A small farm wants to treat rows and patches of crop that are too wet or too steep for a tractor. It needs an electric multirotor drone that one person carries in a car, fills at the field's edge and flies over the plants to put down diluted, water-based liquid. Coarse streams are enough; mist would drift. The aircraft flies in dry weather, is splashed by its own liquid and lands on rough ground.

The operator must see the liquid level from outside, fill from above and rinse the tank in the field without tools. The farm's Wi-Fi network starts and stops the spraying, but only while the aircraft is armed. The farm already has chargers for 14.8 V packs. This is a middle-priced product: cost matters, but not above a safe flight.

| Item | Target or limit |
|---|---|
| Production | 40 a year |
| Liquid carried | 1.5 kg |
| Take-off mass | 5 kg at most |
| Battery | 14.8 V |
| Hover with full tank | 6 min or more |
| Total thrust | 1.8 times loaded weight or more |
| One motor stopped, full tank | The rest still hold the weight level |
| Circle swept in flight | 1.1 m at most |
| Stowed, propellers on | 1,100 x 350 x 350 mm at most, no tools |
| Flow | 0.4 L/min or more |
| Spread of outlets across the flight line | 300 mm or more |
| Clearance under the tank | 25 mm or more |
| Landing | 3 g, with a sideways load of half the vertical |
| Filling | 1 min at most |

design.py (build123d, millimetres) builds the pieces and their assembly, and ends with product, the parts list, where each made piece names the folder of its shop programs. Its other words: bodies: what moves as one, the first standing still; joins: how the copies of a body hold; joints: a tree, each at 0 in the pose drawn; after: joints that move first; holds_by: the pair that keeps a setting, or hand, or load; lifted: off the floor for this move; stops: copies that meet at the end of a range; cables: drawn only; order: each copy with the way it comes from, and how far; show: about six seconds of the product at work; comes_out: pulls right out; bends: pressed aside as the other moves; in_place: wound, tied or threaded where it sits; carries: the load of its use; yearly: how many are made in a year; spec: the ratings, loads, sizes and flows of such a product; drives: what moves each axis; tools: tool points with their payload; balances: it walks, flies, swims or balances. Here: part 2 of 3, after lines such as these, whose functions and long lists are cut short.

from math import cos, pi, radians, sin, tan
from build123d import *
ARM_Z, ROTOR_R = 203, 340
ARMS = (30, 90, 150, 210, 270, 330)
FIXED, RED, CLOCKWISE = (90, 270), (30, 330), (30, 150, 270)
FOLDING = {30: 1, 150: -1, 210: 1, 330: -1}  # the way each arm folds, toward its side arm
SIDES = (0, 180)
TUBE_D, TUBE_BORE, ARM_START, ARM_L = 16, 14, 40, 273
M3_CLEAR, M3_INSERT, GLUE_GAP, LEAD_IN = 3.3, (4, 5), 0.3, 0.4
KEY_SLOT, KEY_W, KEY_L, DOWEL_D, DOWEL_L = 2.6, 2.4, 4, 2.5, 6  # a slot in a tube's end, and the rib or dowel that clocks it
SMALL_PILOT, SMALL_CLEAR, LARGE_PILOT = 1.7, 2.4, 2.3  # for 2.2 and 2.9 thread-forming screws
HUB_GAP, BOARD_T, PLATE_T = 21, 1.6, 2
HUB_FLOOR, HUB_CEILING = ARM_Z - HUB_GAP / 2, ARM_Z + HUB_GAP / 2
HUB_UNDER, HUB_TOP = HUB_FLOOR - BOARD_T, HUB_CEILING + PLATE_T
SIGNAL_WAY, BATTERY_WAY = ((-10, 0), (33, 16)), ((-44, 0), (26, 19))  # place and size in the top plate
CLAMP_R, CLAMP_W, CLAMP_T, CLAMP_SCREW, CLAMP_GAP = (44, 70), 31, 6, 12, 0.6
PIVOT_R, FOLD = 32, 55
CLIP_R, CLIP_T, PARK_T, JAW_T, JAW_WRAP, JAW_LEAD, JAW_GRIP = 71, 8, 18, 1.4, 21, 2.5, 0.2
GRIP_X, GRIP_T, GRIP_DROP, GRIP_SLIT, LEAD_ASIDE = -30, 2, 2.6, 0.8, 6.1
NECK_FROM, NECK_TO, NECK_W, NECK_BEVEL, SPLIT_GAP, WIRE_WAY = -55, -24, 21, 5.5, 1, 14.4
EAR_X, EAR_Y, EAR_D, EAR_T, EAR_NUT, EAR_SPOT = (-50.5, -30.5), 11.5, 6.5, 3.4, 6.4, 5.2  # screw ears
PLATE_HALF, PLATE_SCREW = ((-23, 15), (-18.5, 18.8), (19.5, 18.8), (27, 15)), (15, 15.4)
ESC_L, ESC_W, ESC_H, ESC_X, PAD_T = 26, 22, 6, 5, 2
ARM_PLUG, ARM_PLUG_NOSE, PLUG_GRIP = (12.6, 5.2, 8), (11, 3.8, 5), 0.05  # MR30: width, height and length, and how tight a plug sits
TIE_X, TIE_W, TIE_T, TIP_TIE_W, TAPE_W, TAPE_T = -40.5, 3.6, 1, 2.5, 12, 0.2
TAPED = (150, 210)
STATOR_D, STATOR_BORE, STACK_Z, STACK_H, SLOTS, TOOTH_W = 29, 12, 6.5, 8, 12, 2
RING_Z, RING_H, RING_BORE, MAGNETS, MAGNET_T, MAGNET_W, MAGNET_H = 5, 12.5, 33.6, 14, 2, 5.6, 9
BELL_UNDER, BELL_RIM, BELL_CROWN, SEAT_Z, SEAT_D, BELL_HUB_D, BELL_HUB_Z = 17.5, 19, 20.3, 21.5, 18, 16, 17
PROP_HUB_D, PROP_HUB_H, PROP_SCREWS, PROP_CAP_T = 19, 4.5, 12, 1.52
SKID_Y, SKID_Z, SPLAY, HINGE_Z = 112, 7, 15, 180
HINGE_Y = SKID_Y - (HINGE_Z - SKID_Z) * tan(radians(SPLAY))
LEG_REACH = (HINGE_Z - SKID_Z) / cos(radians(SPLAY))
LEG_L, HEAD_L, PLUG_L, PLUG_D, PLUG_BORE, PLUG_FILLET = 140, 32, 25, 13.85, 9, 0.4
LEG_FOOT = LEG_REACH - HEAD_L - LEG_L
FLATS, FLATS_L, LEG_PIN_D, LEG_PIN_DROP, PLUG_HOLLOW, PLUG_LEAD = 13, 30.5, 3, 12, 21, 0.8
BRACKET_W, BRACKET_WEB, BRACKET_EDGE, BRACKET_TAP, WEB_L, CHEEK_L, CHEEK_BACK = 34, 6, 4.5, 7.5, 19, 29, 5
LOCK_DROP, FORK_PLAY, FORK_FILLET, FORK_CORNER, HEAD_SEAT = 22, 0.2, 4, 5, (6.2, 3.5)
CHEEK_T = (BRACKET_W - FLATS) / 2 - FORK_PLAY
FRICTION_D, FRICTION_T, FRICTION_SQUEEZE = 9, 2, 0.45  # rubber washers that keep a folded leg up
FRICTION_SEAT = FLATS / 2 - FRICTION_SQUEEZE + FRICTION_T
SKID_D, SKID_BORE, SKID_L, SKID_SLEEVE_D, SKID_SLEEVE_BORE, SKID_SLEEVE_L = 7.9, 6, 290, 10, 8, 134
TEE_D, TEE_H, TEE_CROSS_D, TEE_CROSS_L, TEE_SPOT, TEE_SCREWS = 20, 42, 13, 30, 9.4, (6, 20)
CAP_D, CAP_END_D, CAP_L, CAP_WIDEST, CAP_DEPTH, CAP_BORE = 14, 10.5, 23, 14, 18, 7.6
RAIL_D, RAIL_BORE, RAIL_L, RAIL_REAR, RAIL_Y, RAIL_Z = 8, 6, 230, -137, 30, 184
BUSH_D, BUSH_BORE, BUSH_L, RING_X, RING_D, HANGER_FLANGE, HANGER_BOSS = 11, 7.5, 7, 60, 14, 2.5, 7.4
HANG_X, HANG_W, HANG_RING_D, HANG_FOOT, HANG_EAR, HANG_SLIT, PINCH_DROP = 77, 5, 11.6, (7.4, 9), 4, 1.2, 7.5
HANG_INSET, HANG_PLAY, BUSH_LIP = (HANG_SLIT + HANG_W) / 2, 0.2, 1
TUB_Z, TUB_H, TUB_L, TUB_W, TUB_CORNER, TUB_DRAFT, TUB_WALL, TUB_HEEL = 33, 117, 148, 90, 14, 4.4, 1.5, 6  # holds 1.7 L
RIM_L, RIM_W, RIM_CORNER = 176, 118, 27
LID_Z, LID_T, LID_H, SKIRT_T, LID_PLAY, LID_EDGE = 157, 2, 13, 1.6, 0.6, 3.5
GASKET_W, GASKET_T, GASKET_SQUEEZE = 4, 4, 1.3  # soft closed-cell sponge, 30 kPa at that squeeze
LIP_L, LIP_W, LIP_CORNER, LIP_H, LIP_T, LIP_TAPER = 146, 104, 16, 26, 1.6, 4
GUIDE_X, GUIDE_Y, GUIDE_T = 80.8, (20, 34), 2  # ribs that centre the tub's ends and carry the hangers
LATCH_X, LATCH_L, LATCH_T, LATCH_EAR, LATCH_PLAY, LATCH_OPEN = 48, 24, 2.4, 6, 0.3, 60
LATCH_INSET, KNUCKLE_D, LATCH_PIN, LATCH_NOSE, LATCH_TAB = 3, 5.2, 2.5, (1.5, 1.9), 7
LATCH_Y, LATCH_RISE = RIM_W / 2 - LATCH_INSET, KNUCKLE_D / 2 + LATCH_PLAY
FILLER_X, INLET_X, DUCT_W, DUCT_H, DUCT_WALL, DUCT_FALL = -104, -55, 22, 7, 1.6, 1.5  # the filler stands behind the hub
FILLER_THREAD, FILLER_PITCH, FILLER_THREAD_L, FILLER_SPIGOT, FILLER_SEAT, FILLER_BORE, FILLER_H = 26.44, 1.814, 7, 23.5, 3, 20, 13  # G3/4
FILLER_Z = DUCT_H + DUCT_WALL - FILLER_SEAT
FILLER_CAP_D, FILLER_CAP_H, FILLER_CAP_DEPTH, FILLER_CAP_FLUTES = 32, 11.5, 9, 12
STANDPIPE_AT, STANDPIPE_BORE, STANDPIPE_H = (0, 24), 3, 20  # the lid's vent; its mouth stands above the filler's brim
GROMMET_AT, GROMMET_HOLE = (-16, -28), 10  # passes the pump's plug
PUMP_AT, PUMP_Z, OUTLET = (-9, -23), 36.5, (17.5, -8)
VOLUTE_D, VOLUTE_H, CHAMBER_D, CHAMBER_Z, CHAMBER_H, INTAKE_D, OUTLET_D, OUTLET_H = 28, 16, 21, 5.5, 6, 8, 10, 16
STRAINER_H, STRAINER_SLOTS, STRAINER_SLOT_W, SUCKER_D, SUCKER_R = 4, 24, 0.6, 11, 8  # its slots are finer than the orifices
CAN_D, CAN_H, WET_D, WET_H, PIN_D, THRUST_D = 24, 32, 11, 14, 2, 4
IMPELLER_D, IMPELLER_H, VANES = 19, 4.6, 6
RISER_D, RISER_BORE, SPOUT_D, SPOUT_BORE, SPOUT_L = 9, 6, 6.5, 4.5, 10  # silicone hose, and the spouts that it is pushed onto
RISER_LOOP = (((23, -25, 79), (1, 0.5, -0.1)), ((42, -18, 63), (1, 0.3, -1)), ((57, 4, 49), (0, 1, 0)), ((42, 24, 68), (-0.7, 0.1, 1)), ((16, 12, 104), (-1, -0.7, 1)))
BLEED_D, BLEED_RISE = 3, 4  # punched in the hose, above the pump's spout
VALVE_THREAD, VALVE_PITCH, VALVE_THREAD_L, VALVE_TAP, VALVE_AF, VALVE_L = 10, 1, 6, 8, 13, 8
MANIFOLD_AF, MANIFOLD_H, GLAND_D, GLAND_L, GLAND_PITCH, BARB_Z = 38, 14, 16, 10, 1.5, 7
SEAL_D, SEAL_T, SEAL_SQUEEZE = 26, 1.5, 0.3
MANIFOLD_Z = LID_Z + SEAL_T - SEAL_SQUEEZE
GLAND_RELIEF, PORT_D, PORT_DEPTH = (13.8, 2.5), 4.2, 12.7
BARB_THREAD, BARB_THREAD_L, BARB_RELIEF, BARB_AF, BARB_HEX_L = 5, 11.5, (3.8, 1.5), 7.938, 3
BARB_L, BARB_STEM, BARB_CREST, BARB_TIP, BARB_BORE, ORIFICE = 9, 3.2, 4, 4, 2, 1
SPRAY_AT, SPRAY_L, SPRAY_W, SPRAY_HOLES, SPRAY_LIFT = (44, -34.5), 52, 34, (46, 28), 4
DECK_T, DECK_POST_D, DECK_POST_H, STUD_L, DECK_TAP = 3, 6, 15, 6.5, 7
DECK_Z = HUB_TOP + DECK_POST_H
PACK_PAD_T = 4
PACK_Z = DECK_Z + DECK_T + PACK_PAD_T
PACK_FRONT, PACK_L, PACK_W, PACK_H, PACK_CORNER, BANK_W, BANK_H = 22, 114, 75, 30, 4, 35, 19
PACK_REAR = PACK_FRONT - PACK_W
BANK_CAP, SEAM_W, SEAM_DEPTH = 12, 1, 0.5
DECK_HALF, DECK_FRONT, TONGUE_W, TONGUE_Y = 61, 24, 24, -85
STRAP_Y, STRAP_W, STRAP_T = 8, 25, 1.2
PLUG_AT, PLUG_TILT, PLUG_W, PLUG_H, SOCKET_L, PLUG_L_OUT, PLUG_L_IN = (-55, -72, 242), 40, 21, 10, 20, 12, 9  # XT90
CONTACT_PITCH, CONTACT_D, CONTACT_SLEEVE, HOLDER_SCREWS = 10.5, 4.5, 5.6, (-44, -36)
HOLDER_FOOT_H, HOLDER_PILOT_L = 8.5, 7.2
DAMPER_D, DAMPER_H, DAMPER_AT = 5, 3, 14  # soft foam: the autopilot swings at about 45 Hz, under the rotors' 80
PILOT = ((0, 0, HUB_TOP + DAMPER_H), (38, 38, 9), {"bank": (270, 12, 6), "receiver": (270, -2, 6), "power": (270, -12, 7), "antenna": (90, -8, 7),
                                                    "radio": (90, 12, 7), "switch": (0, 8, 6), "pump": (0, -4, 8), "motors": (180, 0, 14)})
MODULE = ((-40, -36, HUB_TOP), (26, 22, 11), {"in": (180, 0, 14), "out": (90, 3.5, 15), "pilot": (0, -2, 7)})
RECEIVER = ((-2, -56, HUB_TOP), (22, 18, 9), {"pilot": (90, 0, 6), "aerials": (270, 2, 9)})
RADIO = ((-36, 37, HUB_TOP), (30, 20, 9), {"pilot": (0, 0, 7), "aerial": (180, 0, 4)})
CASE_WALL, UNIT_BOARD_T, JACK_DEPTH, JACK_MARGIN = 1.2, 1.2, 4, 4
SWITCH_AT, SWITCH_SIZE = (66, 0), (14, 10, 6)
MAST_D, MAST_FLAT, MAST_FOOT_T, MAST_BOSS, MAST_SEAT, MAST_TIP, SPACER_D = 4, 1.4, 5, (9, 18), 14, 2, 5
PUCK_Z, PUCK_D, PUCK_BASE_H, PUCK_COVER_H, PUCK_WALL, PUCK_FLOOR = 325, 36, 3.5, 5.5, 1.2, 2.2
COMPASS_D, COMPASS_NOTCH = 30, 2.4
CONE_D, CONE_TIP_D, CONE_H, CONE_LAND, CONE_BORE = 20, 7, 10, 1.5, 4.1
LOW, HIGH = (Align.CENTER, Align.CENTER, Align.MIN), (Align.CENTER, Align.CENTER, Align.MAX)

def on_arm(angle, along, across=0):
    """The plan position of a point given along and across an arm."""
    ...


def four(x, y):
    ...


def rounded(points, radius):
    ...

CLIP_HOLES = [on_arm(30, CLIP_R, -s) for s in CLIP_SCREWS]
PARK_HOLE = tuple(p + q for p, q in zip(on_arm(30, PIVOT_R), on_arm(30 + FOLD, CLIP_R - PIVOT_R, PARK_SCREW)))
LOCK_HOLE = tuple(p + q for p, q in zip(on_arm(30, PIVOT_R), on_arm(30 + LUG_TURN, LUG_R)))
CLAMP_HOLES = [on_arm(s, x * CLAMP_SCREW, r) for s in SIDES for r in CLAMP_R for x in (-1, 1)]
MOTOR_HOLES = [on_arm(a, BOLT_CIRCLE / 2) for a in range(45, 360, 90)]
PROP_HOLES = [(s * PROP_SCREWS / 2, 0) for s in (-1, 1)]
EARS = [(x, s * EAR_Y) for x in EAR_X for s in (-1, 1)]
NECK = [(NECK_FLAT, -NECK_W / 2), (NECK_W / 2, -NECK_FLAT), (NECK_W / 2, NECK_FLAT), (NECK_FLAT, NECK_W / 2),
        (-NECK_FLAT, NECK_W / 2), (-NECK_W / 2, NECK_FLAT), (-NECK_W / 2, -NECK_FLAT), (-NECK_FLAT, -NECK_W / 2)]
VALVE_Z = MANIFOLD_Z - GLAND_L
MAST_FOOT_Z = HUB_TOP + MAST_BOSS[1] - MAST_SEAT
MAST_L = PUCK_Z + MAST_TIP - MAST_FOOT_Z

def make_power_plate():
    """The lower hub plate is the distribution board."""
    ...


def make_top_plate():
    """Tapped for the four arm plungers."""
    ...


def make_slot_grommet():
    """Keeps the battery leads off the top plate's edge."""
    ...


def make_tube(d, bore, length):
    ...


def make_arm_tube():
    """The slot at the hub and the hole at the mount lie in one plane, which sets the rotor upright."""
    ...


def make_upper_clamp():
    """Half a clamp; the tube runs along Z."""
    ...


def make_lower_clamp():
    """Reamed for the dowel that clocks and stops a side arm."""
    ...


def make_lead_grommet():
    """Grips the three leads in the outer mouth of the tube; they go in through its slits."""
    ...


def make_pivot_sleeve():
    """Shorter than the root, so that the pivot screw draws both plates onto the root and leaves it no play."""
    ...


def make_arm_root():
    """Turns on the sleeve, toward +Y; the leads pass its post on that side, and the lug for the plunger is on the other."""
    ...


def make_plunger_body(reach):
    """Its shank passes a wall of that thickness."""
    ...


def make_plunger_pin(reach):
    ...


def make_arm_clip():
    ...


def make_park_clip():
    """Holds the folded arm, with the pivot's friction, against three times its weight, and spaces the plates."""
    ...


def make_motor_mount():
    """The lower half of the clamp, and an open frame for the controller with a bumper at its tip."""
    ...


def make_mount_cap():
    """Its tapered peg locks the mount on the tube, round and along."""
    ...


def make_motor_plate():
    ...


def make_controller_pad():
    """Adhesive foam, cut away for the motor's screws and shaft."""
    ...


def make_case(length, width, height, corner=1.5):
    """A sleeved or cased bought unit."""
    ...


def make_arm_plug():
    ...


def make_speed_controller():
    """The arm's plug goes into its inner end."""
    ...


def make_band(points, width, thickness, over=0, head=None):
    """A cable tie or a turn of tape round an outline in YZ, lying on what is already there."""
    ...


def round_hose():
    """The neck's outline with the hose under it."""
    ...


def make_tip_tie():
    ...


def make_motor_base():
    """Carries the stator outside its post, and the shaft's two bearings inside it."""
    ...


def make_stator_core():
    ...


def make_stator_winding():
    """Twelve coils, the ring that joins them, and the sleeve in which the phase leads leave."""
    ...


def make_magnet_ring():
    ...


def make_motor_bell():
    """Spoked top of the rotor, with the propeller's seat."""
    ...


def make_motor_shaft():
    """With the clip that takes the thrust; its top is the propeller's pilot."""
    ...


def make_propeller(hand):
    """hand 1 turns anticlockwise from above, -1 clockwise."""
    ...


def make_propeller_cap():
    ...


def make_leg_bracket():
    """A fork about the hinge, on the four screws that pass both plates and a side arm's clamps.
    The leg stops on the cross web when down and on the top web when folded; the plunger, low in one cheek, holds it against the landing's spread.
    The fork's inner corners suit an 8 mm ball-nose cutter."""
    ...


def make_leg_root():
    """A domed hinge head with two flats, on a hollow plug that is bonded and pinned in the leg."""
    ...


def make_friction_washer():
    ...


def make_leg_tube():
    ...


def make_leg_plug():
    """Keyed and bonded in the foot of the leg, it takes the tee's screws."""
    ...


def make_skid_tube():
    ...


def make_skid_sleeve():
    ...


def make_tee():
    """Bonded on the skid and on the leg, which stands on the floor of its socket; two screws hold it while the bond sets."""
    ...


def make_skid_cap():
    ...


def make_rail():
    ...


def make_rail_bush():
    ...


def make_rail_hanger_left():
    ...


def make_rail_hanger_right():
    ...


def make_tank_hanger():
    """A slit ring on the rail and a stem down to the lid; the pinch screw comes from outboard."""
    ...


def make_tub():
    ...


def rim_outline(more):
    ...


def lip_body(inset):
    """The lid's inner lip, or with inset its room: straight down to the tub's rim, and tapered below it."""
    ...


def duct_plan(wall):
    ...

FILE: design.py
def make_lid():
    """Hangs from the rails. Its deep lip stiffens it, leads the tub in, backs the walls behind the latches and damps the slosh;
    a duct falls from the filler behind the hub, over the rim, into the tub, and a standpipe lets the air out as it fills."""
    rim, roof = TUB_Z + TUB_H - LID_Z, DUCT_H + DUCT_WALL
    seat, tail = rim + GASKET_T - GASKET_SQUEEZE, FILLER_X - DUCT_W / 2
    with BuildPart() as duct:
        extrude(duct_plan(0), amount=DUCT_H, both=True)
        with BuildSketch(Plane.XZ):
            Polygon((tail, DUCT_FALL), (INLET_X, 0), (0, 0), (0, DUCT_H), (tail, DUCT_H), align=None)
        extrude(amount=DUCT_W, both=True, mode=Mode.INTERSECT)
        with Locations((INLET_X, 0, -LID_T)):
            Cylinder(DUCT_W / 2, DUCT_H, align=LOW)
        with Locations((FILLER_X, 0, FILLER_Z)):
            Cylinder((FILLER_SPIGOT + GLUE_GAP) / 2, FILLER_SEAT, align=LOW)
    with BuildPart() as lid:
        extrude(rim_outline(LID_PLAY + SKIRT_T), amount=-LID_H)
        fillet(lid.faces().sort_by(Axis.Z)[-1].edges(), LID_EDGE)
        for z, more in ((seat, 0), (2 - LID_H, 0), (-LID_H, SKIRT_T / 2)):
            with BuildSketch(Plane.XY.offset(z)):
                add(rim_outline(LID_PLAY + more))
        loft(ruled=True, mode=Mode.SUBTRACT)
        with BuildSketch(Plane.XY.offset(seat)):
            add(rim_outline(-GASKET_W - 1.5))
        extrude(amount=-LID_T - seat, mode=Mode.SUBTRACT)
        with BuildSketch(*[Plane.XZ.offset(s * y) for y in GUIDE_Y for s in (1, -1)]):
            Polygon((LIP_L / 2 - LIP_TAPER - LIP_T, -LIP_H), (GUIDE_X - LIP_TAPER, -LIP_H), (GUIDE_X, rim), (GUIDE_X, seat), (RIM_L / 2 - 2, seat), (RIM_L / 2 - 2, -LID_T),
                    (LIP_L / 2 - LIP_TAPER - LIP_T, -LID_T), align=None)
            mirror(about=Plane.YZ)
        extrude(amount=GUIDE_T / 2, both=True)
        add(lip_body(0))
        add(lip_body(LIP_T), mode=Mode.SUBTRACT)
        with Locations((0, 0, -LID_T - 2.5)):  # air passes the lip's ends
            Cylinder(1.5, LIP_L + 2, rotation=(0, 90, 0), mode=Mode.SUBTRACT)
        with BuildSketch(Plane.XY.offset(-LID_T)):
            add(duct_plan(DUCT_WALL))
            with Locations((FILLER_X, 0)):
                Circle(FILLER_SPIGOT / 2 + DUCT_WALL + 0.4)
        extrude(amount=LID_T + roof)
        add(duct.part, mode=Mode.SUBTRACT)
        with Locations(*four(LATCH_X, RIM_W / 2 + LID_PLAY + SKIRT_T)):
            Box(LATCH_L + 2 * LATCH_PLAY, 2 * SKIRT_T, 2 * LID_H, mode=Mode.SUBTRACT)
        with Locations(*[(x, y, LATCH_RISE) for x, y in four(LATCH_X, LATCH_Y)]):
            Cylinder(KNUCKLE_D / 2, LATCH_L - 2 * (LATCH_EAR + LATCH_PLAY), rotation=(0, 90, 0))
            Box(LATCH_L - 2 * (LATCH_EAR + LATCH_PLAY), KNUCKLE_D, LATCH_RISE + 1, align=HIGH)
            Cylinder(LATCH_PIN / 2 - 0.04, LATCH_L - 2 * LATCH_EAR, rotation=(0, 90, 0), mode=Mode.SUBTRACT)
        with Locations(SPRAY_AT), GridLocations(*SPRAY_HOLES, 2, 2):
            Cylinder(2.5, SPRAY_LIFT, align=LOW)
            with Locations((0, 0, SPRAY_LIFT)):
                Hole(SMALL_PILOT / 2, SPRAY_LIFT + 1.4)
        with Locations(Location((*SPRAY_AT, -LID_T))), GridLocations(*SPRAY_HOLES, 2, 2):
            Cylinder(2.5, 1, align=HIGH)
        with Locations(STANDPIPE_AT):
            Cylinder(STANDPIPE_BORE / 2 + DUCT_WALL, STANDPIPE_H, align=LOW)
            Hole(STANDPIPE_BORE / 2)
        for at, d in (((0, 0), GLAND_D + 0.4), (GROMMET_AT, GROMMET_HOLE), *[(p, M3_CLEAR) for p in four(HANG_X, RAIL_Y - HANG_INSET)]):
            with Locations(at):
                Hole(d / 2, LID_T)
    return lid.part


def make_tub_latch():
    """Swings about X, outward to +Y. Its nose draws the tub's rim up against the gasket and goes past centre, so that the load holds it shut."""
    inner, hook = LATCH_INSET + LID_PLAY, TUB_Z + TUB_H - TUB_WALL - LID_Z - LATCH_RISE
    outer, under, r = inner + LATCH_T, hook - LATCH_T - 0.4, KNUCKLE_D / 2
    heel = [on_arm(-LATCH_OPEN, y, z - LATCH_RISE) for y, z in ((-3.5, 1.4), (-3.5, 0), (-1, 0), (0, 1))]  # lies on the lid when the latch is open
    with BuildPart() as latch:
        with BuildSketch(Plane.YZ):
            Polygon((0, -r), (inner, -r), (inner, hook), (0, hook), (-LATCH_NOSE[0], hook - LATCH_NOSE[1]), (-LATCH_NOSE[0], under), (inner, under),
                    (inner + 1.5, hook - LATCH_TAB), (outer + 1, hook - LATCH_TAB), (outer, under + 1), (outer, -r + 0.5), (outer - 1.5, 0.4), (r / 2, r - 0.4), align=None)
            Circle(r)
            Polygon(*heel, (0, r - 0.2), align=None)
            Circle(LATCH_PIN / 2 + 0.1, mode=Mode.SUBTRACT)
        extrude(amount=LATCH_L / 2, both=True)
        with Locations((0, r + LATCH_PLAY, 0)):
            Box(LATCH_L - 2 * LATCH_EAR, 2 * KNUCKLE_D, 2 * KNUCKLE_D, align=(Align.CENTER, Align.MAX, Align.CENTER), mode=Mode.SUBTRACT)
    return latch.part


def make_filler_neck():
    """Bonded in the lid's duct; G3/4 for the cap."""
    r, bore, spigot, start = FILLER_THREAD / 2, FILLER_BORE / 2, FILLER_SPIGOT / 2, FILLER_H - FILLER_THREAD_L
    with BuildPart() as neck:
        with BuildSketch(Plane.XZ):
            Polygon((bore, 0), (spigot, 0), (spigot, start), (r, start), (r, FILLER_H - 1.2), (r - 1.2, FILLER_H), (bore, FILLER_H), align=None)
        revolve(axis=Axis.Z)
    return neck.part


def make_filler_cap():
    """Fluted for the fingers; a membrane under its boss lets air in and no liquid out."""
    with BuildPart() as cap:
        Cylinder(FILLER_CAP_D / 2, FILLER_CAP_H, align=LOW)
        chamfer(cap.edges().sort_by(Axis.Z)[-1], 1)
        with PolarLocations(FILLER_CAP_D / 2 + 1, FILLER_CAP_FLUTES):
            Cylinder(2, FILLER_CAP_H, align=LOW, mode=Mode.SUBTRACT)
        Cylinder(4, FILLER_CAP_H + 0.6, align=LOW)
        Cylinder(FILLER_THREAD / 2, FILLER_CAP_DEPTH, align=LOW, mode=Mode.SUBTRACT)
    return cap.part


def make_lid_gasket():
    with BuildPart() as gasket:
        with BuildSketch():
            add(rim_outline(-0.5))
            add(rim_outline(-0.5 - GASKET_W), mode=Mode.SUBTRACT)
        extrude(amount=GASKET_T)
    return gasket.part


def make_grommet(hole, bore):
    with BuildPart() as grommet:
        with BuildSketch(Plane.XZ):
            r, inner = hole / 2 + 0.2, bore / 2
            Polygon((inner, -LID_T - 1.5), (r, -LID_T - 1.5), (r + 0.8, -LID_T), (r, -LID_T), (r, 0), (r + 1.5, 0), (r + 1.5, 1.5), (inner, 1.5), align=None)
        revolve(axis=Axis.Z)
    return grommet.part


def make_strainer():
    """Pulls off the pump for cleaning; three suckers hold it on the tub's floor."""
    floor = TUB_Z + TUB_WALL - PUMP_Z
    with BuildPart() as strainer:
        Cylinder(VOLUTE_D / 2, STRAINER_H, align=LOW)
        with Locations((0, 0, 1.2)):
            Cylinder(VOLUTE_D / 2 - 2, STRAINER_H, align=LOW, mode=Mode.SUBTRACT)
            with PolarLocations(VOLUTE_D / 2 - 1, STRAINER_SLOTS):
                Box(3, STRAINER_SLOT_W, STRAINER_H, align=LOW, mode=Mode.SUBTRACT)
        with PolarLocations(SUCKER_R, 3):
            Cone(SUCKER_D / 2, SUCKER_D / 4, -floor, align=HIGH)
    return strainer.part


def make_volute():
    """The impeller's chamber, with a bridge across its eye for the pin and the thrust washer, and an outlet that turns up."""
    with BuildPart() as volute:
        with BuildSketch(Plane.XZ):
            Polygon((INTAKE_D / 2, STRAINER_H), (VOLUTE_D / 2, STRAINER_H), (VOLUTE_D / 2, VOLUTE_H), (CAN_D / 2, VOLUTE_H), (CAN_D / 2, CHAMBER_Z + CHAMBER_H),
                    (CHAMBER_D / 2, CHAMBER_Z + CHAMBER_H), (CHAMBER_D / 2, CHAMBER_Z), (INTAKE_D / 2, CHAMBER_Z), align=None)
        revolve(axis=Axis.Z)
        with Locations((0, 0, STRAINER_H)):
            Box(INTAKE_D + 1, 1.2, CHAMBER_Z - STRAINER_H, align=LOW)
            Cylinder(THRUST_D / 2, CHAMBER_Z + CHAMBER_H - 0.6 - IMPELLER_H - STRAINER_H, align=LOW)
        with Locations((*OUTLET, STRAINER_H)):
            Cylinder(OUTLET_D / 2, OUTLET_H - STRAINER_H, align=LOW)
            Box(OUTLET[0] - CHAMBER_D / 2 + 1, 7, CHAMBER_Z + CHAMBER_H - STRAINER_H, align=(Align.MAX, Align.CENTER, Align.MIN))
        with Locations((0, 0, CHAMBER_Z)):
            Cylinder(PIN_D / 2, CHAMBER_H, align=LOW, mode=Mode.SUBTRACT)
        with Locations(Plane.YZ), Locations((OUTLET[1], CHAMBER_Z + CHAMBER_H / 2 - 0.3)):
            Cylinder(2, OUTLET[0], align=LOW, mode=Mode.SUBTRACT)
        with Locations((*OUTLET, OUTLET_H)):
            Cylinder(SPOUT_D / 2, SPOUT_L, align=LOW)
        with Locations((*OUTLET, CHAMBER_Z)):
            Cylinder(SPOUT_BORE / 2, OUTLET_H + SPOUT_L, align=LOW, mode=Mode.SUBTRACT)
    return volute.part


def make_pump_stator():
    """Potted windings round a wet pocket, with the ceramic pin."""
    with BuildPart() as can:
        Cylinder(CAN_D / 2, CAN_H, align=LOW)
        fillet(can.edges().sort_by(Axis.Z)[-1], 2.5)
        Cylinder(WET_D / 2, WET_H, align=LOW, mode=Mode.SUBTRACT)
        with Locations((0, 0, WET_H)):
            Cylinder(PIN_D / 2, WET_H + CHAMBER_H, align=HIGH)
    return can.part


def make_pump_rotor():
    """Magnet and impeller in one; its hub runs on the thrust washer."""
    with BuildPart() as rotor:
        with BuildSketch() as vane:
            SlotArc(RadiusArc((3.6, 0), on_arm(-60, IMPELLER_D / 2 - 0.6), 7, mode=Mode.PRIVATE), 1)
        with BuildSketch(Plane.XY.offset(-0.6)):
            with PolarLocations(0, VANES):
                add(vane.sketch)
        extrude(amount=-IMPELLER_H)
        with Locations((0, 0, -0.6)):
            Cylinder(IMPELLER_D / 2, 1.2, align=HIGH)
            Cylinder(THRUST_D / 2, IMPELLER_H, align=HIGH)
            Cylinder(WET_D / 2 - 0.5, WET_H + 0.4, align=LOW)
        Hole(PIN_D / 2 + 0.03)
    return rotor.part


def make_riser():
    """A slack loop from the pump to the valve: the tub can be lowered and drawn out forward with the pump in it.
    Its bleed hole faces the tub's wall: it lets out the air that the check valve would lock in the pump, and returns the pump's surplus."""
    low, high, outlet = PUMP_Z + OUTLET_H, VALVE_Z - VALVE_L, [p + q for p, q in zip(PUMP_AT, OUTLET)]
    stations = [((*outlet, low + SPOUT_L + 1), (0, 0, 1)), *RISER_LOOP, ((0, 0, high - SPOUT_L - 1), (0, 0, 1))]
    with BuildPart() as riser:
        with BuildLine() as path:
            Line((*outlet, low), stations[0][0])
            Spline(*[p for p, _ in stations], tangents=[v for _, v in stations])
            Line(stations[-1][0], (0, 0, high))
        with BuildSketch(Plane.XY.offset(low)), Locations(tuple(outlet)):
            Circle(RISER_D / 2)
            Circle(RISER_BORE / 2, mode=Mode.SUBTRACT)
        sweep(path=path.line)
        with Locations(Location((*outlet, low + SPOUT_L + BLEED_RISE), (90, 0, 0))):
            Cylinder(BLEED_D / 2, RISER_D, align=LOW, mode=Mode.SUBTRACT)
    return riser.part


def make_check_valve():
    with BuildPart() as valve:
        with BuildSketch():
            RegularPolygon(VALVE_AF / 2, 6, major_radius=False)
        extrude(amount=-VALVE_L)
        Cylinder(VALVE_THREAD / 2, VALVE_THREAD_L, align=LOW)
        Cylinder(SPOUT_D / 2, VALVE_L + SPOUT_L, align=HIGH)
        Hole(SPOUT_BORE / 2)
    return valve.part


def make_manifold():
    """A hexagon on an M16 x 1.5 neck, tapped M10 x 1 for the valve, with an M5 port toward each diagonal arm."""
    with BuildPart() as manifold:
        with BuildSketch():
            RegularPolygon(MANIFOLD_AF / 2, 6, major_radius=False)
        extrude(amount=MANIFOLD_H)
        with BuildSketch(Plane.XZ):
            r, relief, width = GLAND_D / 2, GLAND_RELIEF[0] / 2, GLAND_RELIEF[1]
            Polygon((0, 0), (0, -GLAND_L), (r - 1, -GLAND_L), (r, 1 - GLAND_L), (r, -width), (relief, -width), (relief, 0), align=None)
        revolve(axis=Axis.Z)
        with Locations(Location((0, 0, -GLAND_L), (180, 0, 0))):
            CounterBoreHole(RISER_BORE / 2, (VALVE_THREAD - VALVE_PITCH) / 2, GLAND_L, GLAND_L + BARB_Z + 3)
            Hole(VALVE_THREAD / 2, VALVE_TAP)
        for a in FOLDING:
            with Locations(Plane((*on_arm(a, MANIFOLD_AF / 2), BARB_Z), z_dir=(*on_arm(a, 1), 0))):
                CounterBoreHole(PORT_D / 2, BARB_THREAD / 2, PORT_DEPTH, MANIFOLD_AF / 2)
    return manifold.part


def make_manifold_seal():
    return make_tube(SEAL_D, GLAND_D + 0.4, SEAL_T)


def make_gland_nut():
    with BuildPart() as nut:
        with BuildSketch():
            RegularPolygon(10, 6, major_radius=False)
            Circle(GLAND_D / 2, mode=Mode.SUBTRACT)
        extrude(amount=5)
    return nut.part


def make_hose_barb():
    """M5, for 3 mm hose; its orifice shares the flow evenly."""
    r, tip, relief, width = BARB_THREAD / 2, BARB_HEX_L + BARB_L, BARB_RELIEF[0] / 2, BARB_RELIEF[1]
    with BuildPart() as barb:
        with BuildSketch():
            RegularPolygon(BARB_AF / 2, 6, major_radius=False)
        extrude(amount=BARB_HEX_L)
        with BuildSketch(Plane.XZ):
            Polygon((0, -BARB_THREAD_L), (r - 0.5, -BARB_THREAD_L), (r, 0.5 - BARB_THREAD_L), (r, -width), (relief, -width), (relief, 0), (0, 0), align=None)
            Polygon((0, BARB_HEX_L), (BARB_STEM / 2, BARB_HEX_L), (BARB_STEM / 2, tip - BARB_TIP), (BARB_CREST / 2, tip - BARB_TIP),
                    (BARB_CREST / 2, tip - BARB_TIP + 0.5), (BARB_STEM / 2 - 0.2, tip), (0, tip), align=None)
        revolve(axis=Axis.Z)
        with Locations(Location((0, 0, -BARB_THREAD_L), (180, 0, 0))):
            CounterBoreHole(ORIFICE / 2, BARB_BORE / 2, BARB_THREAD_L + tip - BARB_TIP)
    return barb.part


def make_spray_board():
    with BuildPart() as board:
        with BuildSketch():
            RectangleRounded(SPRAY_L, SPRAY_W, 2)
            with GridLocations(*SPRAY_HOLES, 2, 2):
                Circle(SMALL_CLEAR / 2, mode=Mode.SUBTRACT)
        extrude(amount=BOARD_T)
    return board.part


# Deck, packs and antenna

DECK_OUTLINE = [(PACK_REAR, TONGUE_Y), (PACK_REAR + TONGUE_W, TONGUE_Y), (PACK_REAR + TONGUE_W, -DECK_HALF), (DECK_FRONT, -DECK_HALF), (DECK_FRONT, -STRAP_W - 8),
                (PACK_FRONT, -STRAP_W), (PACK_FRONT, STRAP_W), (DECK_FRONT, STRAP_W + 8), (DECK_FRONT, DECK_HALF), (PACK_REAR, DECK_HALF)]
DECK_WINDOWS = [(PACK_FRONT - PACK_W / 2, y) for y in (-34, 0, 34)]
DECK_WINDOW = (46, 18)


def make_deck():
    with BuildPart() as deck:
        with BuildSketch():
            add(rounded(DECK_OUTLINE, 3))
            with Locations(*DECK_WINDOWS):
                SlotOverall(*DECK_WINDOW, mode=Mode.SUBTRACT)
        extrude(amount=DECK_T)
        with Locations(*four(*PARK_HOLE)):
            Hole(M3_CLEAR / 2)
        with Locations(*[(x, PLUG_AT[1]) for x in HOLDER_SCREWS]):
            Hole(SMALL_CLEAR / 2)
    return deck.part


def make_deck_post():
    """M3 stud below, M3 thread above."""
    r = DECK_POST_D / 2
    with BuildPart() as post:
        with BuildSketch():
            RegularPolygon(r, 6, major_radius=False)
        extrude(amount=DECK_POST_H)
        Cylinder(1.5, STUD_L, align=HIGH)
        with Locations((0, 0, DECK_POST_H)):
            Hole(1.5, DECK_TAP)
    return post.part


def make_avionics_pack():
    """A seam runs round it where each end cap meets the body."""
    with BuildPart() as pack:
        add(make_case(BANK_W, PACK_L, BANK_H, PACK_CORNER))
        with BuildSketch(*[Plane.XZ.offset(s * (PACK_L / 2 - BANK_CAP)) for s in (1, -1)]), Locations((0, BANK_H / 2)):
            Rectangle(BANK_W + 1, BANK_H + 1)
            RectangleRounded(BANK_W - 2 * SEAM_DEPTH, BANK_H - 2 * SEAM_DEPTH, PACK_CORNER - SEAM_DEPTH, mode=Mode.SUBTRACT)
        extrude(amount=SEAM_W / 2, both=True, mode=Mode.SUBTRACT)
    return pack.part


def make_pack_pad():
    """Stuck under the pack, it keeps it off the deck's screw heads."""
    with BuildPart() as pad:
        with BuildSketch():
            RectangleRounded(PACK_W, PACK_L + 4, 2)
        extrude(amount=PACK_PAD_T)
    return pad.part


def make_strap():
    """Hook-and-loop strap round both packs and the deck."""
    r, low, top = PACK_CORNER, DECK_Z - PACK_Z, PACK_H + BANK_H
    with BuildSketch() as inside:
        Polygon((PACK_REAR + r, r), (PACK_FRONT - r, r), (PACK_FRONT - r, top - r), (PACK_FRONT - BANK_W + r, top - r), (PACK_REAR + r, PACK_H - r), align=None)
        offset(amount=r)
        with Locations((PACK_REAR, low)):
            Rectangle(PACK_W, r - low + 1, align=(Align.MIN, Align.MIN))
    with BuildPart() as strap:
        with BuildSketch(Plane.XZ):
            add(offset(inside.sketch, STRAP_T, mode=Mode.PRIVATE))
            add(inside.sketch, mode=Mode.SUBTRACT)
        extrude(amount=STRAP_W / 2, both=True)
    return strap.part


def plug_outline(more):
    """XT90: one end is bevelled, so that it goes in one way only."""
    w, h = PLUG_W / 2 + more, PLUG_H / 2 + more
    with BuildSketch() as outline:
        Polygon((-h, -w), (h, -w), (h, w - 2.5), (h - 2.5, w), (2.5 - h, w), (-h, w - 2.5), align=None)
    return outline.sketch


def make_battery_socket():
    with BuildPart() as socket:
        extrude(plug_outline(0), amount=SOCKET_L)
        with BuildSketch(Plane.XY.offset(SOCKET_L)):
            add(plug_outline(-0.9))
        extrude(amount=-PLUG_L_IN, mode=Mode.SUBTRACT)
        with GridLocations(0, CONTACT_PITCH, 1, 2):
            Hole(CONTACT_D / 2)
    return socket.part


def make_socket_pin():
    with BuildPart() as pin:
        Cylinder(CONTACT_D / 2, SOCKET_L - 1, align=LOW)
        chamfer(pin.edges().sort_by(Axis.Z)[-1], 0.5)
    return pin.part


def make_battery_plug():
    with BuildPart() as plug:
        extrude(plug_outline(0), amount=PLUG_L_OUT)
        extrude(plug_outline(PLUG_GRIP / 2 - 0.9), amount=-PLUG_L_IN)
        with GridLocations(0, CONTACT_PITCH, 1, 2):
            Hole(CONTACT_SLEEVE / 2)
    return plug.part


def make_plug_holder():
    """Holds the battery socket at a slant on the deck's tongue."""
    floor = DECK_Z + DECK_T - PLUG_AT[2]
    slant = lambda along, up: on_arm(PLUG_TILT, along, up)
    wall = PLUG_H / 2 + 1.6
    with BuildPart() as holder:
        with BuildSketch(Plane.XZ):
            Polygon((slant(0, -wall)[0], floor), (HOLDER_SCREWS[1] - PLUG_AT[0] + 4, floor), (HOLDER_SCREWS[1] - PLUG_AT[0] + 4, floor + HOLDER_FOOT_H),
                    slant(8, -wall), slant(8, wall), slant(0, wall), slant(0, -wall), align=None)
        extrude(amount=PLUG_W / 2 + 1.6, both=True)
        with BuildSketch(Location((0, 0, 0), (0, 90 - PLUG_TILT, 0))):
            add(plug_outline(GLUE_GAP / 2))
        extrude(amount=SOCKET_L, mode=Mode.SUBTRACT)
        with Locations(*[(x - PLUG_AT[0], 0, floor) for x in HOLDER_SCREWS]):
            Cylinder(SMALL_PILOT / 2, HOLDER_PILOT_L, align=LOW, mode=Mode.SUBTRACT)
    return holder.part


def jack_mouth(unit, name):
    """The middle of a socket's mouth in its unit, with X pointing out of it."""
    (length, width, height), (facing, aside, _) = unit[1], unit[2][name]
    return Location((*on_arm(facing, (width if facing % 180 else length) / 2, aside), CASE_WALL + UNIT_BOARD_T + (height - JACK_MARGIN) / 2), facing)


def jacks(unit):
    """A unit's sockets, flush with its case."""
    with BuildPart() as sockets:
        for name, (_, _, across) in unit[2].items():
            with Locations(jack_mouth(unit, name)):
                Box(JACK_DEPTH, across, unit[1][2] - JACK_MARGIN, align=(Align.MAX, Align.CENTER, Align.CENTER))
    return sockets.part


def make_unit_case(unit):
    length, width, height = unit[1]
    with BuildPart() as case:
        add(make_case(length, width, height))
        with Locations((0, 0, CASE_WALL)):
            Box(length - 2 * CASE_WALL, width - 2 * CASE_WALL, height - 2 * CASE_WALL, align=LOW, mode=Mode.SUBTRACT)
        add(jacks(unit), mode=Mode.SUBTRACT)
    return case.part


def make_unit_board(unit):
    """Its processor in the middle, and four smaller chips round it."""
    length, width, _ = unit[1]
    with BuildPart() as board:
        with Locations((0, 0, CASE_WALL)):
            Box(length - 2 * CASE_WALL, width - 2 * CASE_WALL, UNIT_BOARD_T, align=LOW)
            Box(width / 3, width / 3, UNIT_BOARD_T + 1.4, align=LOW)
            with GridLocations(length / 2, width / 2.2, 2, 2):
                Box(length / 10, width / 10, UNIT_BOARD_T + 1, align=LOW)
        add(jacks(unit))
    return board.part


def make_damper():
    with BuildPart() as damper:
        Cylinder(DAMPER_D / 2, DAMPER_H, align=LOW)
    return damper.part


def make_arming_switch():
    with BuildPart() as switch:
        add(make_case(*SWITCH_SIZE, 1))
        Cylinder(3, SWITCH_SIZE[2] + 2, align=LOW)
    return switch.part


def mast_seat():
    """The mast's flats keep the compass pointing forward."""
    with BuildSketch() as seat:
        Circle((MAST_D + GLUE_GAP) / 2)
        split(bisect_by=Plane.YZ.offset(MAST_FLAT + 0.05), keep=Keep.BOTTOM)
    return seat.sketch


def make_mast_foot():
    """Two metal spacers in it take the squeeze of the clamp's screws."""
    with BuildPart() as foot:
        with BuildSketch():
            SlotCenterToCenter(2 * CLAMP_SCREW, MAST_BOSS[0] + 1)
        extrude(amount=MAST_FOOT_T)
        Cylinder(MAST_BOSS[0] / 2, MAST_BOSS[1], align=LOW)
        with GridLocations(2 * CLAMP_SCREW, 0, 2, 1):
            Hole(SPACER_D / 2 + 0.1)
        with BuildSketch(Plane.XY.offset(MAST_BOSS[1])):
            add(mast_seat())
        extrude(amount=-MAST_SEAT, mode=Mode.SUBTRACT)
        with Locations((0, 0, MAST_BOSS[1])):
            Cone(MAST_FLAT, MAST_D / 2 + 0.6, 1.2, align=HIGH, mode=Mode.SUBTRACT)
    return foot.part


def make_mast():
    with BuildPart() as mast:
        Cylinder(MAST_D / 2, MAST_L, align=LOW)
        for z, length in ((0, MAST_SEAT), (MAST_L - MAST_TIP, MAST_TIP)):
            with Locations((MAST_FLAT, 0, z)):
                Box(MAST_D, MAST_D, length, align=(Align.MIN, Align.CENTER, Align.MIN), mode=Mode.SUBTRACT)
    return mast.part


def make_mast_cone():
    with BuildPart() as cone:
        with BuildSketch(Plane.XZ):
            Polygon((CONE_BORE / 2, 0), (CONE_TIP_D / 2, 0), (CONE_TIP_D / 2, CONE_LAND), (CONE_D / 2, CONE_H - CONE_LAND), (CONE_D / 2, CONE_H),
                    (CONE_BORE / 2, CONE_H), align=None)
        revolve(axis=Axis.Z)
    return cone.part


def make_antenna_base():
    with BuildPart() as base:
        Cylinder(PUCK_D / 2, PUCK_BASE_H, align=LOW)
        fillet(base.edges().sort_by(Axis.Z)[0], 1.5)
        Cylinder(PUCK_D / 2 - PUCK_WALL - GLUE_GAP / 2, PUCK_BASE_H + 1.5, align=LOW)
        with Locations((0, 0, PUCK_FLOOR)):
            Cylinder((COMPASS_D + GLUE_GAP) / 2, PUCK_BASE_H + 2, align=LOW, mode=Mode.SUBTRACT)
        with Locations((PUCK_D / 3, 0, PUCK_WALL)):
            Box(PUCK_D, 3.2, PUCK_BASE_H + 2, align=(Align.MIN, Align.CENTER, Align.MIN), mode=Mode.SUBTRACT)
        with Locations((-COMPASS_D / 2, 0, PUCK_FLOOR)):
            Box(COMPASS_NOTCH - 0.2, COMPASS_NOTCH - 0.2, 2, align=LOW)
        extrude(mast_seat(), amount=PUCK_FLOOR, mode=Mode.SUBTRACT)
    return base.part


def make_antenna_cover():
    with BuildPart() as cover:
        Cylinder(PUCK_D / 2, PUCK_COVER_H, align=LOW)
        fillet(cover.edges().sort_by(Axis.Z)[-1], 3.5)
        with BuildPart(mode=Mode.SUBTRACT) as room:
            Cylinder(PUCK_D / 2 - PUCK_WALL, PUCK_COVER_H - PUCK_WALL, align=LOW)
            fillet(room.edges().sort_by(Axis.Z)[-1], 3.5 - PUCK_WALL)
        Box(PUCK_D, 3.2, 1, align=(Align.MIN, Align.CENTER, Align.MIN), mode=Mode.SUBTRACT)
    return cover.part

def make_satellite_receiver():
    with BuildPart() as receiver:
        Cylinder(COMPASS_D / 2, 1.2, align=LOW)
        with Locations((-COMPASS_D / 2, 0)):
            Box(COMPASS_NOTCH, COMPASS_NOTCH, 1.2, align=LOW, mode=Mode.SUBTRACT)
        Box(18, 18, 5.2, align=LOW)
    return receiver.part


# Standard parts

def make_screw(d, length, head_d, head_h, dome=0):
    with BuildPart() as screw:
        Cylinder(head_d / 2, head_h, align=LOW)
        fillet(screw.edges().sort_by(Axis.Z)[-1], dome or 0.25)
        Cylinder(d / 2, length, align=HIGH)
        with BuildSketch(Plane.XY.offset(head_h)):
            RegularPolygon(d / 3, 6, major_radius=False)
        extrude(amount=-head_h / 2, mode=Mode.SUBTRACT)
    return screw.part


def make_button_screw(length):
    return make_screw(3, length, 5.7, 1.65, 1.35)


def make_lock_nut():
    with BuildPart() as nut:
        with BuildSketch():
            RegularPolygon(2.75, 6, major_radius=False)
        extrude(amount=2.4)
        Cylinder(2.6, 4, align=LOW)
        Hole(1.5)
    return nut.part


def make_pin(d, length):
    with BuildPart() as pin:
        Cylinder(d / 2, length, align=LOW)
        chamfer(pin.edges().filter_by(GeomType.CIRCLE), 0.2)
    return pin.part


def make_latch_pin():
    """ISO 8742: three grooves in its middle third bite in the lid's knuckle, and the latch turns on its plain ends."""
    with BuildPart() as pin:
        add(make_pin(LATCH_PIN, LATCH_L))
        with Locations((0, 0, LATCH_L / 2)), PolarLocations(LATCH_PIN / 2, 3):
            Box(0.4, 0.4, LATCH_L / 3, rotation=(0, 0, 45), mode=Mode.SUBTRACT)
    return pin.part


def make_insert(d, outside, length):
    with BuildPart() as insert:
        Cylinder(outside / 2, length, align=HIGH)
        Hole(d / 2)
    return insert.part


# Places

FLIP, ALONG_X, ALONG_Y = Rot(180, 0, 0), Rot(0, 90, 0), Rot(-90, 0, 0)
ARM = {a: Rot(0, 0, a) * Pos(0, 0, ARM_Z) for a in ARMS}
TIP = {a: ARM[a] * Pos(ROTOR_R, 0, 0) for a in ARMS}
MOTOR = {a: TIP[a] * Pos(0, 0, PLATE_T) for a in ARMS}
PIVOT = {a: ARM[a] * Pos(PIVOT_R, 0, 0) for a in FOLDING}
CLIP = {a: ARM[a] * Pos(CLIP_R, 0, 0) * Rot(90 - 90 * way, 0, 0) for a, way in FOLDING.items()}
PARK = {a: PIVOT[a] * Rot(0, 0, way * FOLD) * Pos(CLIP_R - PIVOT_R, 0, 0) * Rot(90 + 90 * way, 0, 0) for a, way in FOLDING.items()}
HINGE = [Rot(0, 0, s) * Pos(0, HINGE_Y, HINGE_Z) for s in SIDES]
LEG = [h * Rot(SPLAY, 0, 0) for h in HINGE]
TEE = [leg * Pos(0, 0, -LEG_REACH) for leg in LEG]
ARM_LOCK = [Pos(x, y, HUB_TOP) for x, y in four(*LOCK_HOLE)]
LEG_LOCK = [leg * Pos(BRACKET_W / 2, 0, -LOCK_DROP) * ALONG_X for leg in LEG]
LATCH = [Pos(x, y, LID_Z + LATCH_RISE) * Rot(0, 0, 0 if y > 0 else 180) for x, y in four(LATCH_X, LATCH_Y)]
FILLER = Pos(FILLER_X, 0, LID_Z + FILLER_Z)
ESC_END = Pos(ESC_X - ESC_L / 2, 0, -PAD_T - ESC_H / 2)
MAST_HOLES = CLAMP_HOLES[2:4]
HANGER_HOLES = [(sx * x, sy * y) for sx, sy in four(1, 1) for x, y in CLIP_HOLES]
HANGER = [Pos(x, y, RAIL_Z) * Rot(0, 0, 0 if y > 0 else 180) for x, y in four(HANG_X, RAIL_Y)]
PUMP = Pos(*PUMP_AT, PUMP_Z)
CAN = PUMP * Pos(0, 0, CHAMBER_Z + CHAMBER_H)
BARB = {a: Rot(0, 0, a) * Pos(MANIFOLD_AF / 2, 0, MANIFOLD_Z + BARB_Z) * ALONG_X for a in FOLDING}
SPRAY = Pos(*SPRAY_AT, LID_Z + SPRAY_LIFT)
SOCKET = Pos(*PLUG_AT) * Rot(0, 90 - PLUG_TILT, 0)
MAST = Pos(0, CLAMP_R[1], 0)
BLACK = [a for a in ARMS if a not in RED]
ANTICLOCKWISE = [a for a in ARMS if a not in CLOCKWISE]

if __name__ == "__main__":
    upper_clamp, lower_clamp = make_upper_clamp(), make_lower_clamp()
    arm_tube, root, clip, park = make_arm_tube(), make_arm_root(), make_arm_clip(), make_park_clip()
    mount, cap, motor_plate, controller_pad = make_motor_mount(), make_mount_cap(), make_motor_plate(), make_controller_pad()
    base, core, winding, ring, bell, shaft = make_motor_base(), make_stator_core(), make_stator_winding(), make_magnet_ring(), make_motor_bell(), make_motor_shaft()
    washer, nut, dowel, leg_pin = make_tube(7, 3.2, 0.5), make_lock_nut(), make_pin(DOWEL_D, DOWEL_L), make_pin(LEG_PIN_D, TUBE_D)
    arm_lock, arm_lock_pin, leg_lock, leg_lock_pin = [make(reach) for reach in (PLATE_T, CHEEK_T) for make in (make_plunger_body, make_plunger_pin)]
    latch, latch_pin, spacer = make_tub_latch(), make_latch_pin(), make_tube(SPACER_D, 3.2, MAST_FOOT_T)
    clockwise, anticlockwise, propeller_cap = make_propeller(-1), make_propeller(1), make_propeller_cap()
    controller, arm_plug, sleeve, tip_tie = make_speed_controller(), make_arm_plug(), make_pivot_sleeve(), make_tip_tie()
    neck_tie, hose_tie, tape_tie = [make_band(p, TIE_W, TIE_T, over, (NECK_W / 2 + over + 1.8, -3)) for p, over in ((NECK, 0), (round_hose(), 0), (round_hose(), TAPE_T))]
    tape = make_band(round_hose(), TAPE_W, TAPE_T)
    bracket, leg_root, leg_tube, leg_plug, skid_tee = make_leg_bracket(), make_leg_root(), make_leg_tube(), make_leg_plug(), make_tee()
    skid, skid_sleeve, skid_cap, friction_washer = make_skid_tube(), make_skid_sleeve(), make_skid_cap(), make_friction_washer()
    rail, bush, left_hanger, right_hanger, tank_hanger = make_rail(), make_rail_bush(), make_rail_hanger_left(), make_rail_hanger_right(), make_tank_hanger()
    barb, post, damper, lead_grommet = make_hose_barb(), make_deck_post(), make_damper(), make_lead_grommet()
    socket_pin, plug_contact = make_socket_pin(), make_tube(CONTACT_SLEEVE, CONTACT_D, PLUG_L_IN + PLUG_L_OUT)
    m3 = {length: make_button_screw(length) for length in (6, 8, 10, 30)}
    clamp_screw, long_screw = make_screw(2.2, 9.5, 4.2, 1.8, 0.8), make_screw(3, 35, 5.5, 3)
    small_tapping, large_tapping = make_screw(2.2, 6.5, 4.2, 1.8, 0.8), make_screw(2.9, 9.5, 5.5, 2.4, 1)
    insert = make_insert(3, *M3_INSERT)

    assembly = Compound(children=[
        Pos(0, 0, HUB_UNDER) * make_power_plate(),  # Power plate-1
        Pos(0, 0, HUB_CEILING) * make_top_plate(),  # Top plate-1
        Pos(*BATTERY_WAY[0], HUB_CEILING) * make_slot_grommet(),  # Slot grommet-1
        *[ARM[a] * Pos(ARM_START, 0, 0) * ALONG_X * arm_tube for a in ARMS],  # Arm tube
        *[Rot(0, 0, s) * Pos(0, r, ARM_Z) * ALONG_Y * lower_clamp for s in SIDES for r in CLAMP_R],  # Lower clamp
        *[Rot(0, 0, s) * Pos(0, r, ARM_Z) * ALONG_Y * FLIP * upper_clamp for s in SIDES for r in CLAMP_R],  # Upper clamp
        *[Rot(0, 0, s) * Pos(0, CLAMP_R[0], HUB_FLOOR) * dowel for s in SIDES],  # Clamp dowel
        *[Pos(x, y, HUB_TOP) * m3[30] for x, y in CLAMP_HOLES if (x, y) not in MAST_HOLES],  # Upper clamp screw
        *[TIP[a] * Pos(GRIP_X - GRIP_T / 2, 0, 0) * ALONG_X * lead_grommet for a in ARMS],  # Lead grommet
        *[PIVOT[a] * Rot(90 - 90 * s, 0, 0) * root for a, s in FOLDING.items()],  # Arm root
        *[place * arm_lock for place in ARM_LOCK],  # Arm lock body
        *[place * arm_lock_pin for place in ARM_LOCK],  # Arm lock pin
        *[CLIP[a] * clip for a in FOLDING],  # Arm clip
        *[PARK[a] * park for a in FOLDING],  # Park clip
        *[Pos(x, y, z) * turn * insert for x, y in four(*PARK_HOLE) for z, turn in ((HUB_CEILING, Rot()), (HUB_FLOOR, FLIP))],  # Park insert
        *[Pos(x, y, HUB_UNDER) * FLIP * m3[6] for x, y in four(*PARK_HOLE)],  # Park screw
        *[Pos(x, y, HUB_TOP) * m3[30] for x, y in HANGER_HOLES],  # Clip screw
        *[PIVOT[a] * Pos(0, 0, -HUB_GAP / 2) * sleeve for a in FOLDING],  # Pivot sleeve
        *[Pos(*on_arm(a, PIVOT_R), z) * washer for z in (HUB_TOP, HUB_UNDER - 0.5) for a in FOLDING],  # Pivot washer
        *[Pos(*on_arm(a, PIVOT_R), HUB_TOP + 0.5) * m3[30] for a in FOLDING],  # Pivot screw
        *[Pos(*on_arm(a, PIVOT_R), HUB_UNDER - 0.5) * FLIP * nut for a in FOLDING],  # Pivot nut

        *[TIP[a] * mount for a in RED],  # Red motor mount
        *[TIP[a] * mount for a in BLACK],  # Black motor mount
        *[TIP[a] * cap for a in RED],  # Red mount cap
        *[TIP[a] * cap for a in BLACK],  # Black mount cap
        *[TIP[a] * Pos(x, y, EAR_T + SPLIT_GAP / 2) * clamp_screw for a in ARMS for x, y in EARS],  # Mount screw
        *[TIP[a] * motor_plate for a in ARMS],  # Motor plate
        *[MOTOR[a] * Pos(x, y, 0) * small_tapping for a in ARMS for x, y in four(*PLATE_SCREW)],  # Plate screw
        *[TIP[a] * Pos(0, 0, -PAD_T) * controller_pad for a in ARMS],  # Controller pad
        *[TIP[a] * Pos(ESC_X, 0, -PAD_T - ESC_H) * controller for a in ARMS],  # Speed controller
        *[TIP[a] * ESC_END * arm_plug for a in ARMS],  # Arm plug
        *[TIP[a] * Rot(0, 0, -90) * tip_tie for a in ARMS],  # Tip tie
        *[TIP[a] * Pos(TIE_X, 0, 0) * neck_tie for a in FIXED],  # Neck tie
        *[TIP[a] * Pos(TIE_X, 0, 0) * hose_tie for a in RED],  # Front hose tie
        *[TIP[a] * Pos(TIE_X, 0, 0) * tape for a in TAPED],  # Hose tape
        *[TIP[a] * Pos(TIE_X, 0, 0) * tape_tie for a in TAPED],  # Rear hose tie

        *[MOTOR[a] * base for a in ARMS],  # Motor base
        *[TIP[a] * Pos(x, y, 0) * FLIP * m3[6] for a in ARMS for x, y in MOTOR_HOLES],  # Motor screw
        *[MOTOR[a] * Pos(0, 0, STACK_Z) * core for a in ARMS],  # Stator core
        *[MOTOR[a] * Pos(0, 0, STACK_Z) * winding for a in ARMS],  # Stator winding
        *[MOTOR[a] * bell for a in ARMS],  # Motor bell
        *[MOTOR[a] * Pos(0, 0, RING_Z) * ring for a in ARMS],  # Magnet ring
        *[MOTOR[a] * shaft for a in ARMS],  # Motor shaft
        *[MOTOR[a] * Pos(0, 0, SEAT_Z) * clockwise for a in CLOCKWISE],  # Clockwise propeller
        *[MOTOR[a] * Pos(0, 0, SEAT_Z) * anticlockwise for a in ANTICLOCKWISE],  # Anticlockwise propeller
        *[MOTOR[a] * Pos(0, 0, SEAT_Z + PROP_HUB_H) * propeller_cap for a in ARMS],  # Propeller cap
        *[MOTOR[a] * Pos(x, y, SEAT_Z + PROP_HUB_H + PROP_CAP_T) * m3[10] for a in ARMS for x, y in PROP_HOLES],  # Propeller screw

        *[hinge * bracket for hinge in HINGE],  # Leg bracket
        *[hinge * Pos(BRACKET_W / 2 - HEAD_SEAT[1], 0, 0) * ALONG_X * long_screw for hinge in HINGE],  # Hinge screw
        *[hinge * Pos(-BRACKET_W / 2, 0, 0) * ALONG_X * FLIP * nut for hinge in HINGE],  # Hinge nut
        *[leg * leg_root for leg in LEG],  # Leg root
        *[hinge * Rot(0, 0, s) * Pos(FRICTION_SEAT - FRICTION_T, 0, 0) * ALONG_X * friction_washer for hinge in HINGE for s in SIDES],  # Friction washer
        *[place * leg_lock for place in LEG_LOCK],  # Leg lock body
        *[place * leg_lock_pin for place in LEG_LOCK],  # Leg lock pin
        *[leg * Pos(-TUBE_D / 2, 0, -HEAD_L - LEG_PIN_DROP) * ALONG_X * leg_pin for leg in LEG],  # Leg pin
        *[leg * Pos(0, 0, -HEAD_L - LEG_L) * leg_tube for leg in LEG],  # Leg tube
        *[tee * Pos(0, 0, LEG_FOOT) * leg_plug for tee in TEE],  # Leg plug
        *[tee * skid_tee for tee in TEE],  # Tee
        *[tee * Pos(0, -TEE_SPOT, LEG_FOOT + z) * ALONG_Y * FLIP * clamp_screw for tee in TEE for z in TEE_SCREWS],  # Tee screw
        *[tee * Pos(-SKID_SLEEVE_L / 2, 0, 0) * ALONG_X * skid_sleeve for tee in TEE],  # Skid sleeve
        *[tee * Pos(-SKID_L / 2, 0, 0) * ALONG_X * skid for tee in TEE],  # Skid tube
        *[tee * Rot(0, 0, s) * Pos(SKID_L / 2 - CAP_DEPTH, 0, 0) * ALONG_X * skid_cap for tee in TEE for s in SIDES],  # Skid cap

        *[Rot(0, 0, s) * Pos(RING_X, RAIL_Y, RAIL_Z) * left_hanger for s in SIDES],  # Left rail hanger
        *[Rot(0, 0, s) * Pos(RING_X, -RAIL_Y, RAIL_Z) * right_hanger for s in SIDES],  # Right rail hanger
        *[Pos(x, y, HUB_UNDER) * insert for x, y in HANGER_HOLES],  # Hanger insert
        *[Pos(x - BUSH_L / 2, y, RAIL_Z) * ALONG_X * bush for x, y in four(RING_X, RAIL_Y)],  # Rail bush
        *[Pos(RAIL_REAR, s * RAIL_Y, RAIL_Z) * ALONG_X * rail for s in (1, -1)],  # Rail
        *[place * tank_hanger for place in HANGER],  # Tank hanger
        *[place * Pos(0, HANG_EAR, -PINCH_DROP) * ALONG_Y * clamp_screw for place in HANGER],  # Pinch screw
        *[Pos(x, y, LID_Z - LID_T) * FLIP * large_tapping for x, y in four(HANG_X, RAIL_Y - HANG_INSET)],  # Lid screw

        Pos(0, 0, TUB_Z) * make_tub(),  # Tub-1
        Pos(0, 0, LID_Z) * make_lid(),  # Lid-1
        Pos(0, 0, TUB_Z + TUB_H - GASKET_SQUEEZE) * make_lid_gasket(),  # Lid gasket-1
        Pos(*GROMMET_AT, LID_Z) * make_grommet(GROMMET_HOLE, 2.5),  # Grommet-1
        *[place * latch for place in LATCH],  # Tub latch
        *[place * Pos(-LATCH_L / 2, 0, 0) * ALONG_X * latch_pin for place in LATCH],  # Latch pin
        FILLER * make_filler_neck(),  # Filler neck-1
        FILLER * Pos(0, 0, FILLER_H - FILLER_CAP_DEPTH) * make_filler_cap(),  # Filler cap-1
        Pos(0, 0, LID_Z - SEAL_SQUEEZE / 2) * make_manifold_seal(),  # Manifold seal-1
        Pos(0, 0, MANIFOLD_Z) * make_manifold(),  # Manifold-1
        Pos(0, 0, LID_Z - LID_T - 5) * make_gland_nut(),  # Manifold nut-1
        *[BARB[a] * barb for a in FOLDING],  # Hose barb
        Pos(0, 0, VALVE_Z) * make_check_valve(),  # Check valve-1
        Pos(0, 0, 0) * make_riser(),  # Riser-1
        PUMP * make_strainer(),  # Strainer-1
        PUMP * make_volute(),  # Volute-1
        CAN * make_pump_stator(),  # Pump stator-1
        CAN * make_pump_rotor(),  # Pump rotor-1
        SPRAY * make_spray_board(),  # Spray board-1
        *[SPRAY * Pos(x / 2, y / 2, BOARD_T) * small_tapping for x, y in four(*SPRAY_HOLES)],  # Board screw

        *[Pos(x, y, HUB_TOP) * post for x, y in four(*PARK_HOLE)],  # Deck post
        Pos(0, 0, DECK_Z) * make_deck(),  # Deck-1
        *[Pos(x, y, DECK_Z + DECK_T) * m3[8] for x, y in four(*PARK_HOLE)],  # Deck screw
        Pos(PACK_FRONT - PACK_W / 2, 0, PACK_Z - PACK_PAD_T) * make_pack_pad(),  # Pack pad-1
        Pos(PACK_FRONT - PACK_W / 2, 0, PACK_Z) * make_case(PACK_W, PACK_L, PACK_H, PACK_CORNER),  # Flight pack-1
        Pos(PACK_FRONT - BANK_W / 2, 0, PACK_Z + PACK_H) * make_avionics_pack(),  # Avionics pack-1
        Pos(0, STRAP_Y, PACK_Z) * make_strap(),  # Pack strap-1
        Pos(*PLUG_AT) * make_plug_holder(),  # Plug holder-1
        *[Pos(x, PLUG_AT[1], DECK_Z) * FLIP * clamp_screw for x in HOLDER_SCREWS],  # Holder screw
        SOCKET * make_battery_socket(),  # Battery socket-1
        SOCKET * Pos(0, 0, SOCKET_L) * make_battery_plug(),  # Battery plug-1
        *[SOCKET * Pos(0, s * CONTACT_PITCH / 2, 0) * socket_pin for s in (-1, 1)],  # Socket pin
        *[SOCKET * Pos(0, s * CONTACT_PITCH / 2, SOCKET_L - PLUG_L_IN) * plug_contact for s in (-1, 1)],  # Plug contact
        *[Pos(x, y, HUB_TOP) * damper for x, y in four(DAMPER_AT, DAMPER_AT)],  # Damper
        Pos(*PILOT[0]) * make_unit_case(PILOT),  # Autopilot case-1
        Pos(*PILOT[0]) * make_unit_board(PILOT),  # Autopilot board-1
        Pos(*MODULE[0]) * make_unit_case(MODULE),  # Power module case-1
        Pos(*MODULE[0]) * make_unit_board(MODULE),  # Power module board-1
        Pos(*RECEIVER[0]) * make_unit_case(RECEIVER),  # Receiver case-1
        Pos(*RECEIVER[0]) * make_unit_board(RECEIVER),  # Receiver board-1
        Pos(*RADIO[0]) * make_unit_case(RADIO),  # Telemetry radio case-1
        Pos(*RADIO[0]) * make_unit_board(RADIO),  # Telemetry radio board-1
        Pos(*SWITCH_AT, HUB_TOP) * make_arming_switch(),  # Arming switch-1
        MAST * Pos(0, 0, HUB_TOP) * make_mast_foot(),  # Mast foot-1
        *[Pos(x, y, HUB_TOP) * spacer for x, y in MAST_HOLES],  # Mast spacer
        *[Pos(x, y, HUB_TOP + MAST_FOOT_T) * long_screw for x, y in MAST_HOLES],  # Mast screw
        MAST * Pos(0, 0, MAST_FOOT_Z) * make_mast(),  # Mast-1
        MAST * Pos(0, 0, PUCK_Z - CONE_H) * make_mast_cone(),  # Mast cone-1
        MAST * Pos(0, 0, PUCK_Z) * make_antenna_base(),  # Antenna base-1
        MAST * Pos(0, 0, PUCK_Z + PUCK_FLOOR) * make_satellite_receiver(),  # Satellite receiver-1
        MAST * Pos(0, 0, PUCK_Z + PUCK_BASE_H) * make_antenna_cover(),  # Antenna cover-1
    ])


def of(name, index, each=1):
    """The copies of a piece that belong to the index-th arm, leg or corner."""
    return [f"{name}-{index * each + k + 1}" for k in range(each)]


def every(name, count):
    return of(name, 0, count)


def among(name, angles, a):
    return f"{name}-{list(angles).index(a) + 1}"


def coloured(name, a):
    return among(f"Red {name}", RED, a) if a in RED else among(f"Black {name}", BLACK, a)


def corner(name, a):
    return among(name, FOLDING, a)


def one(name, a):
    return among(name, ARMS, a)
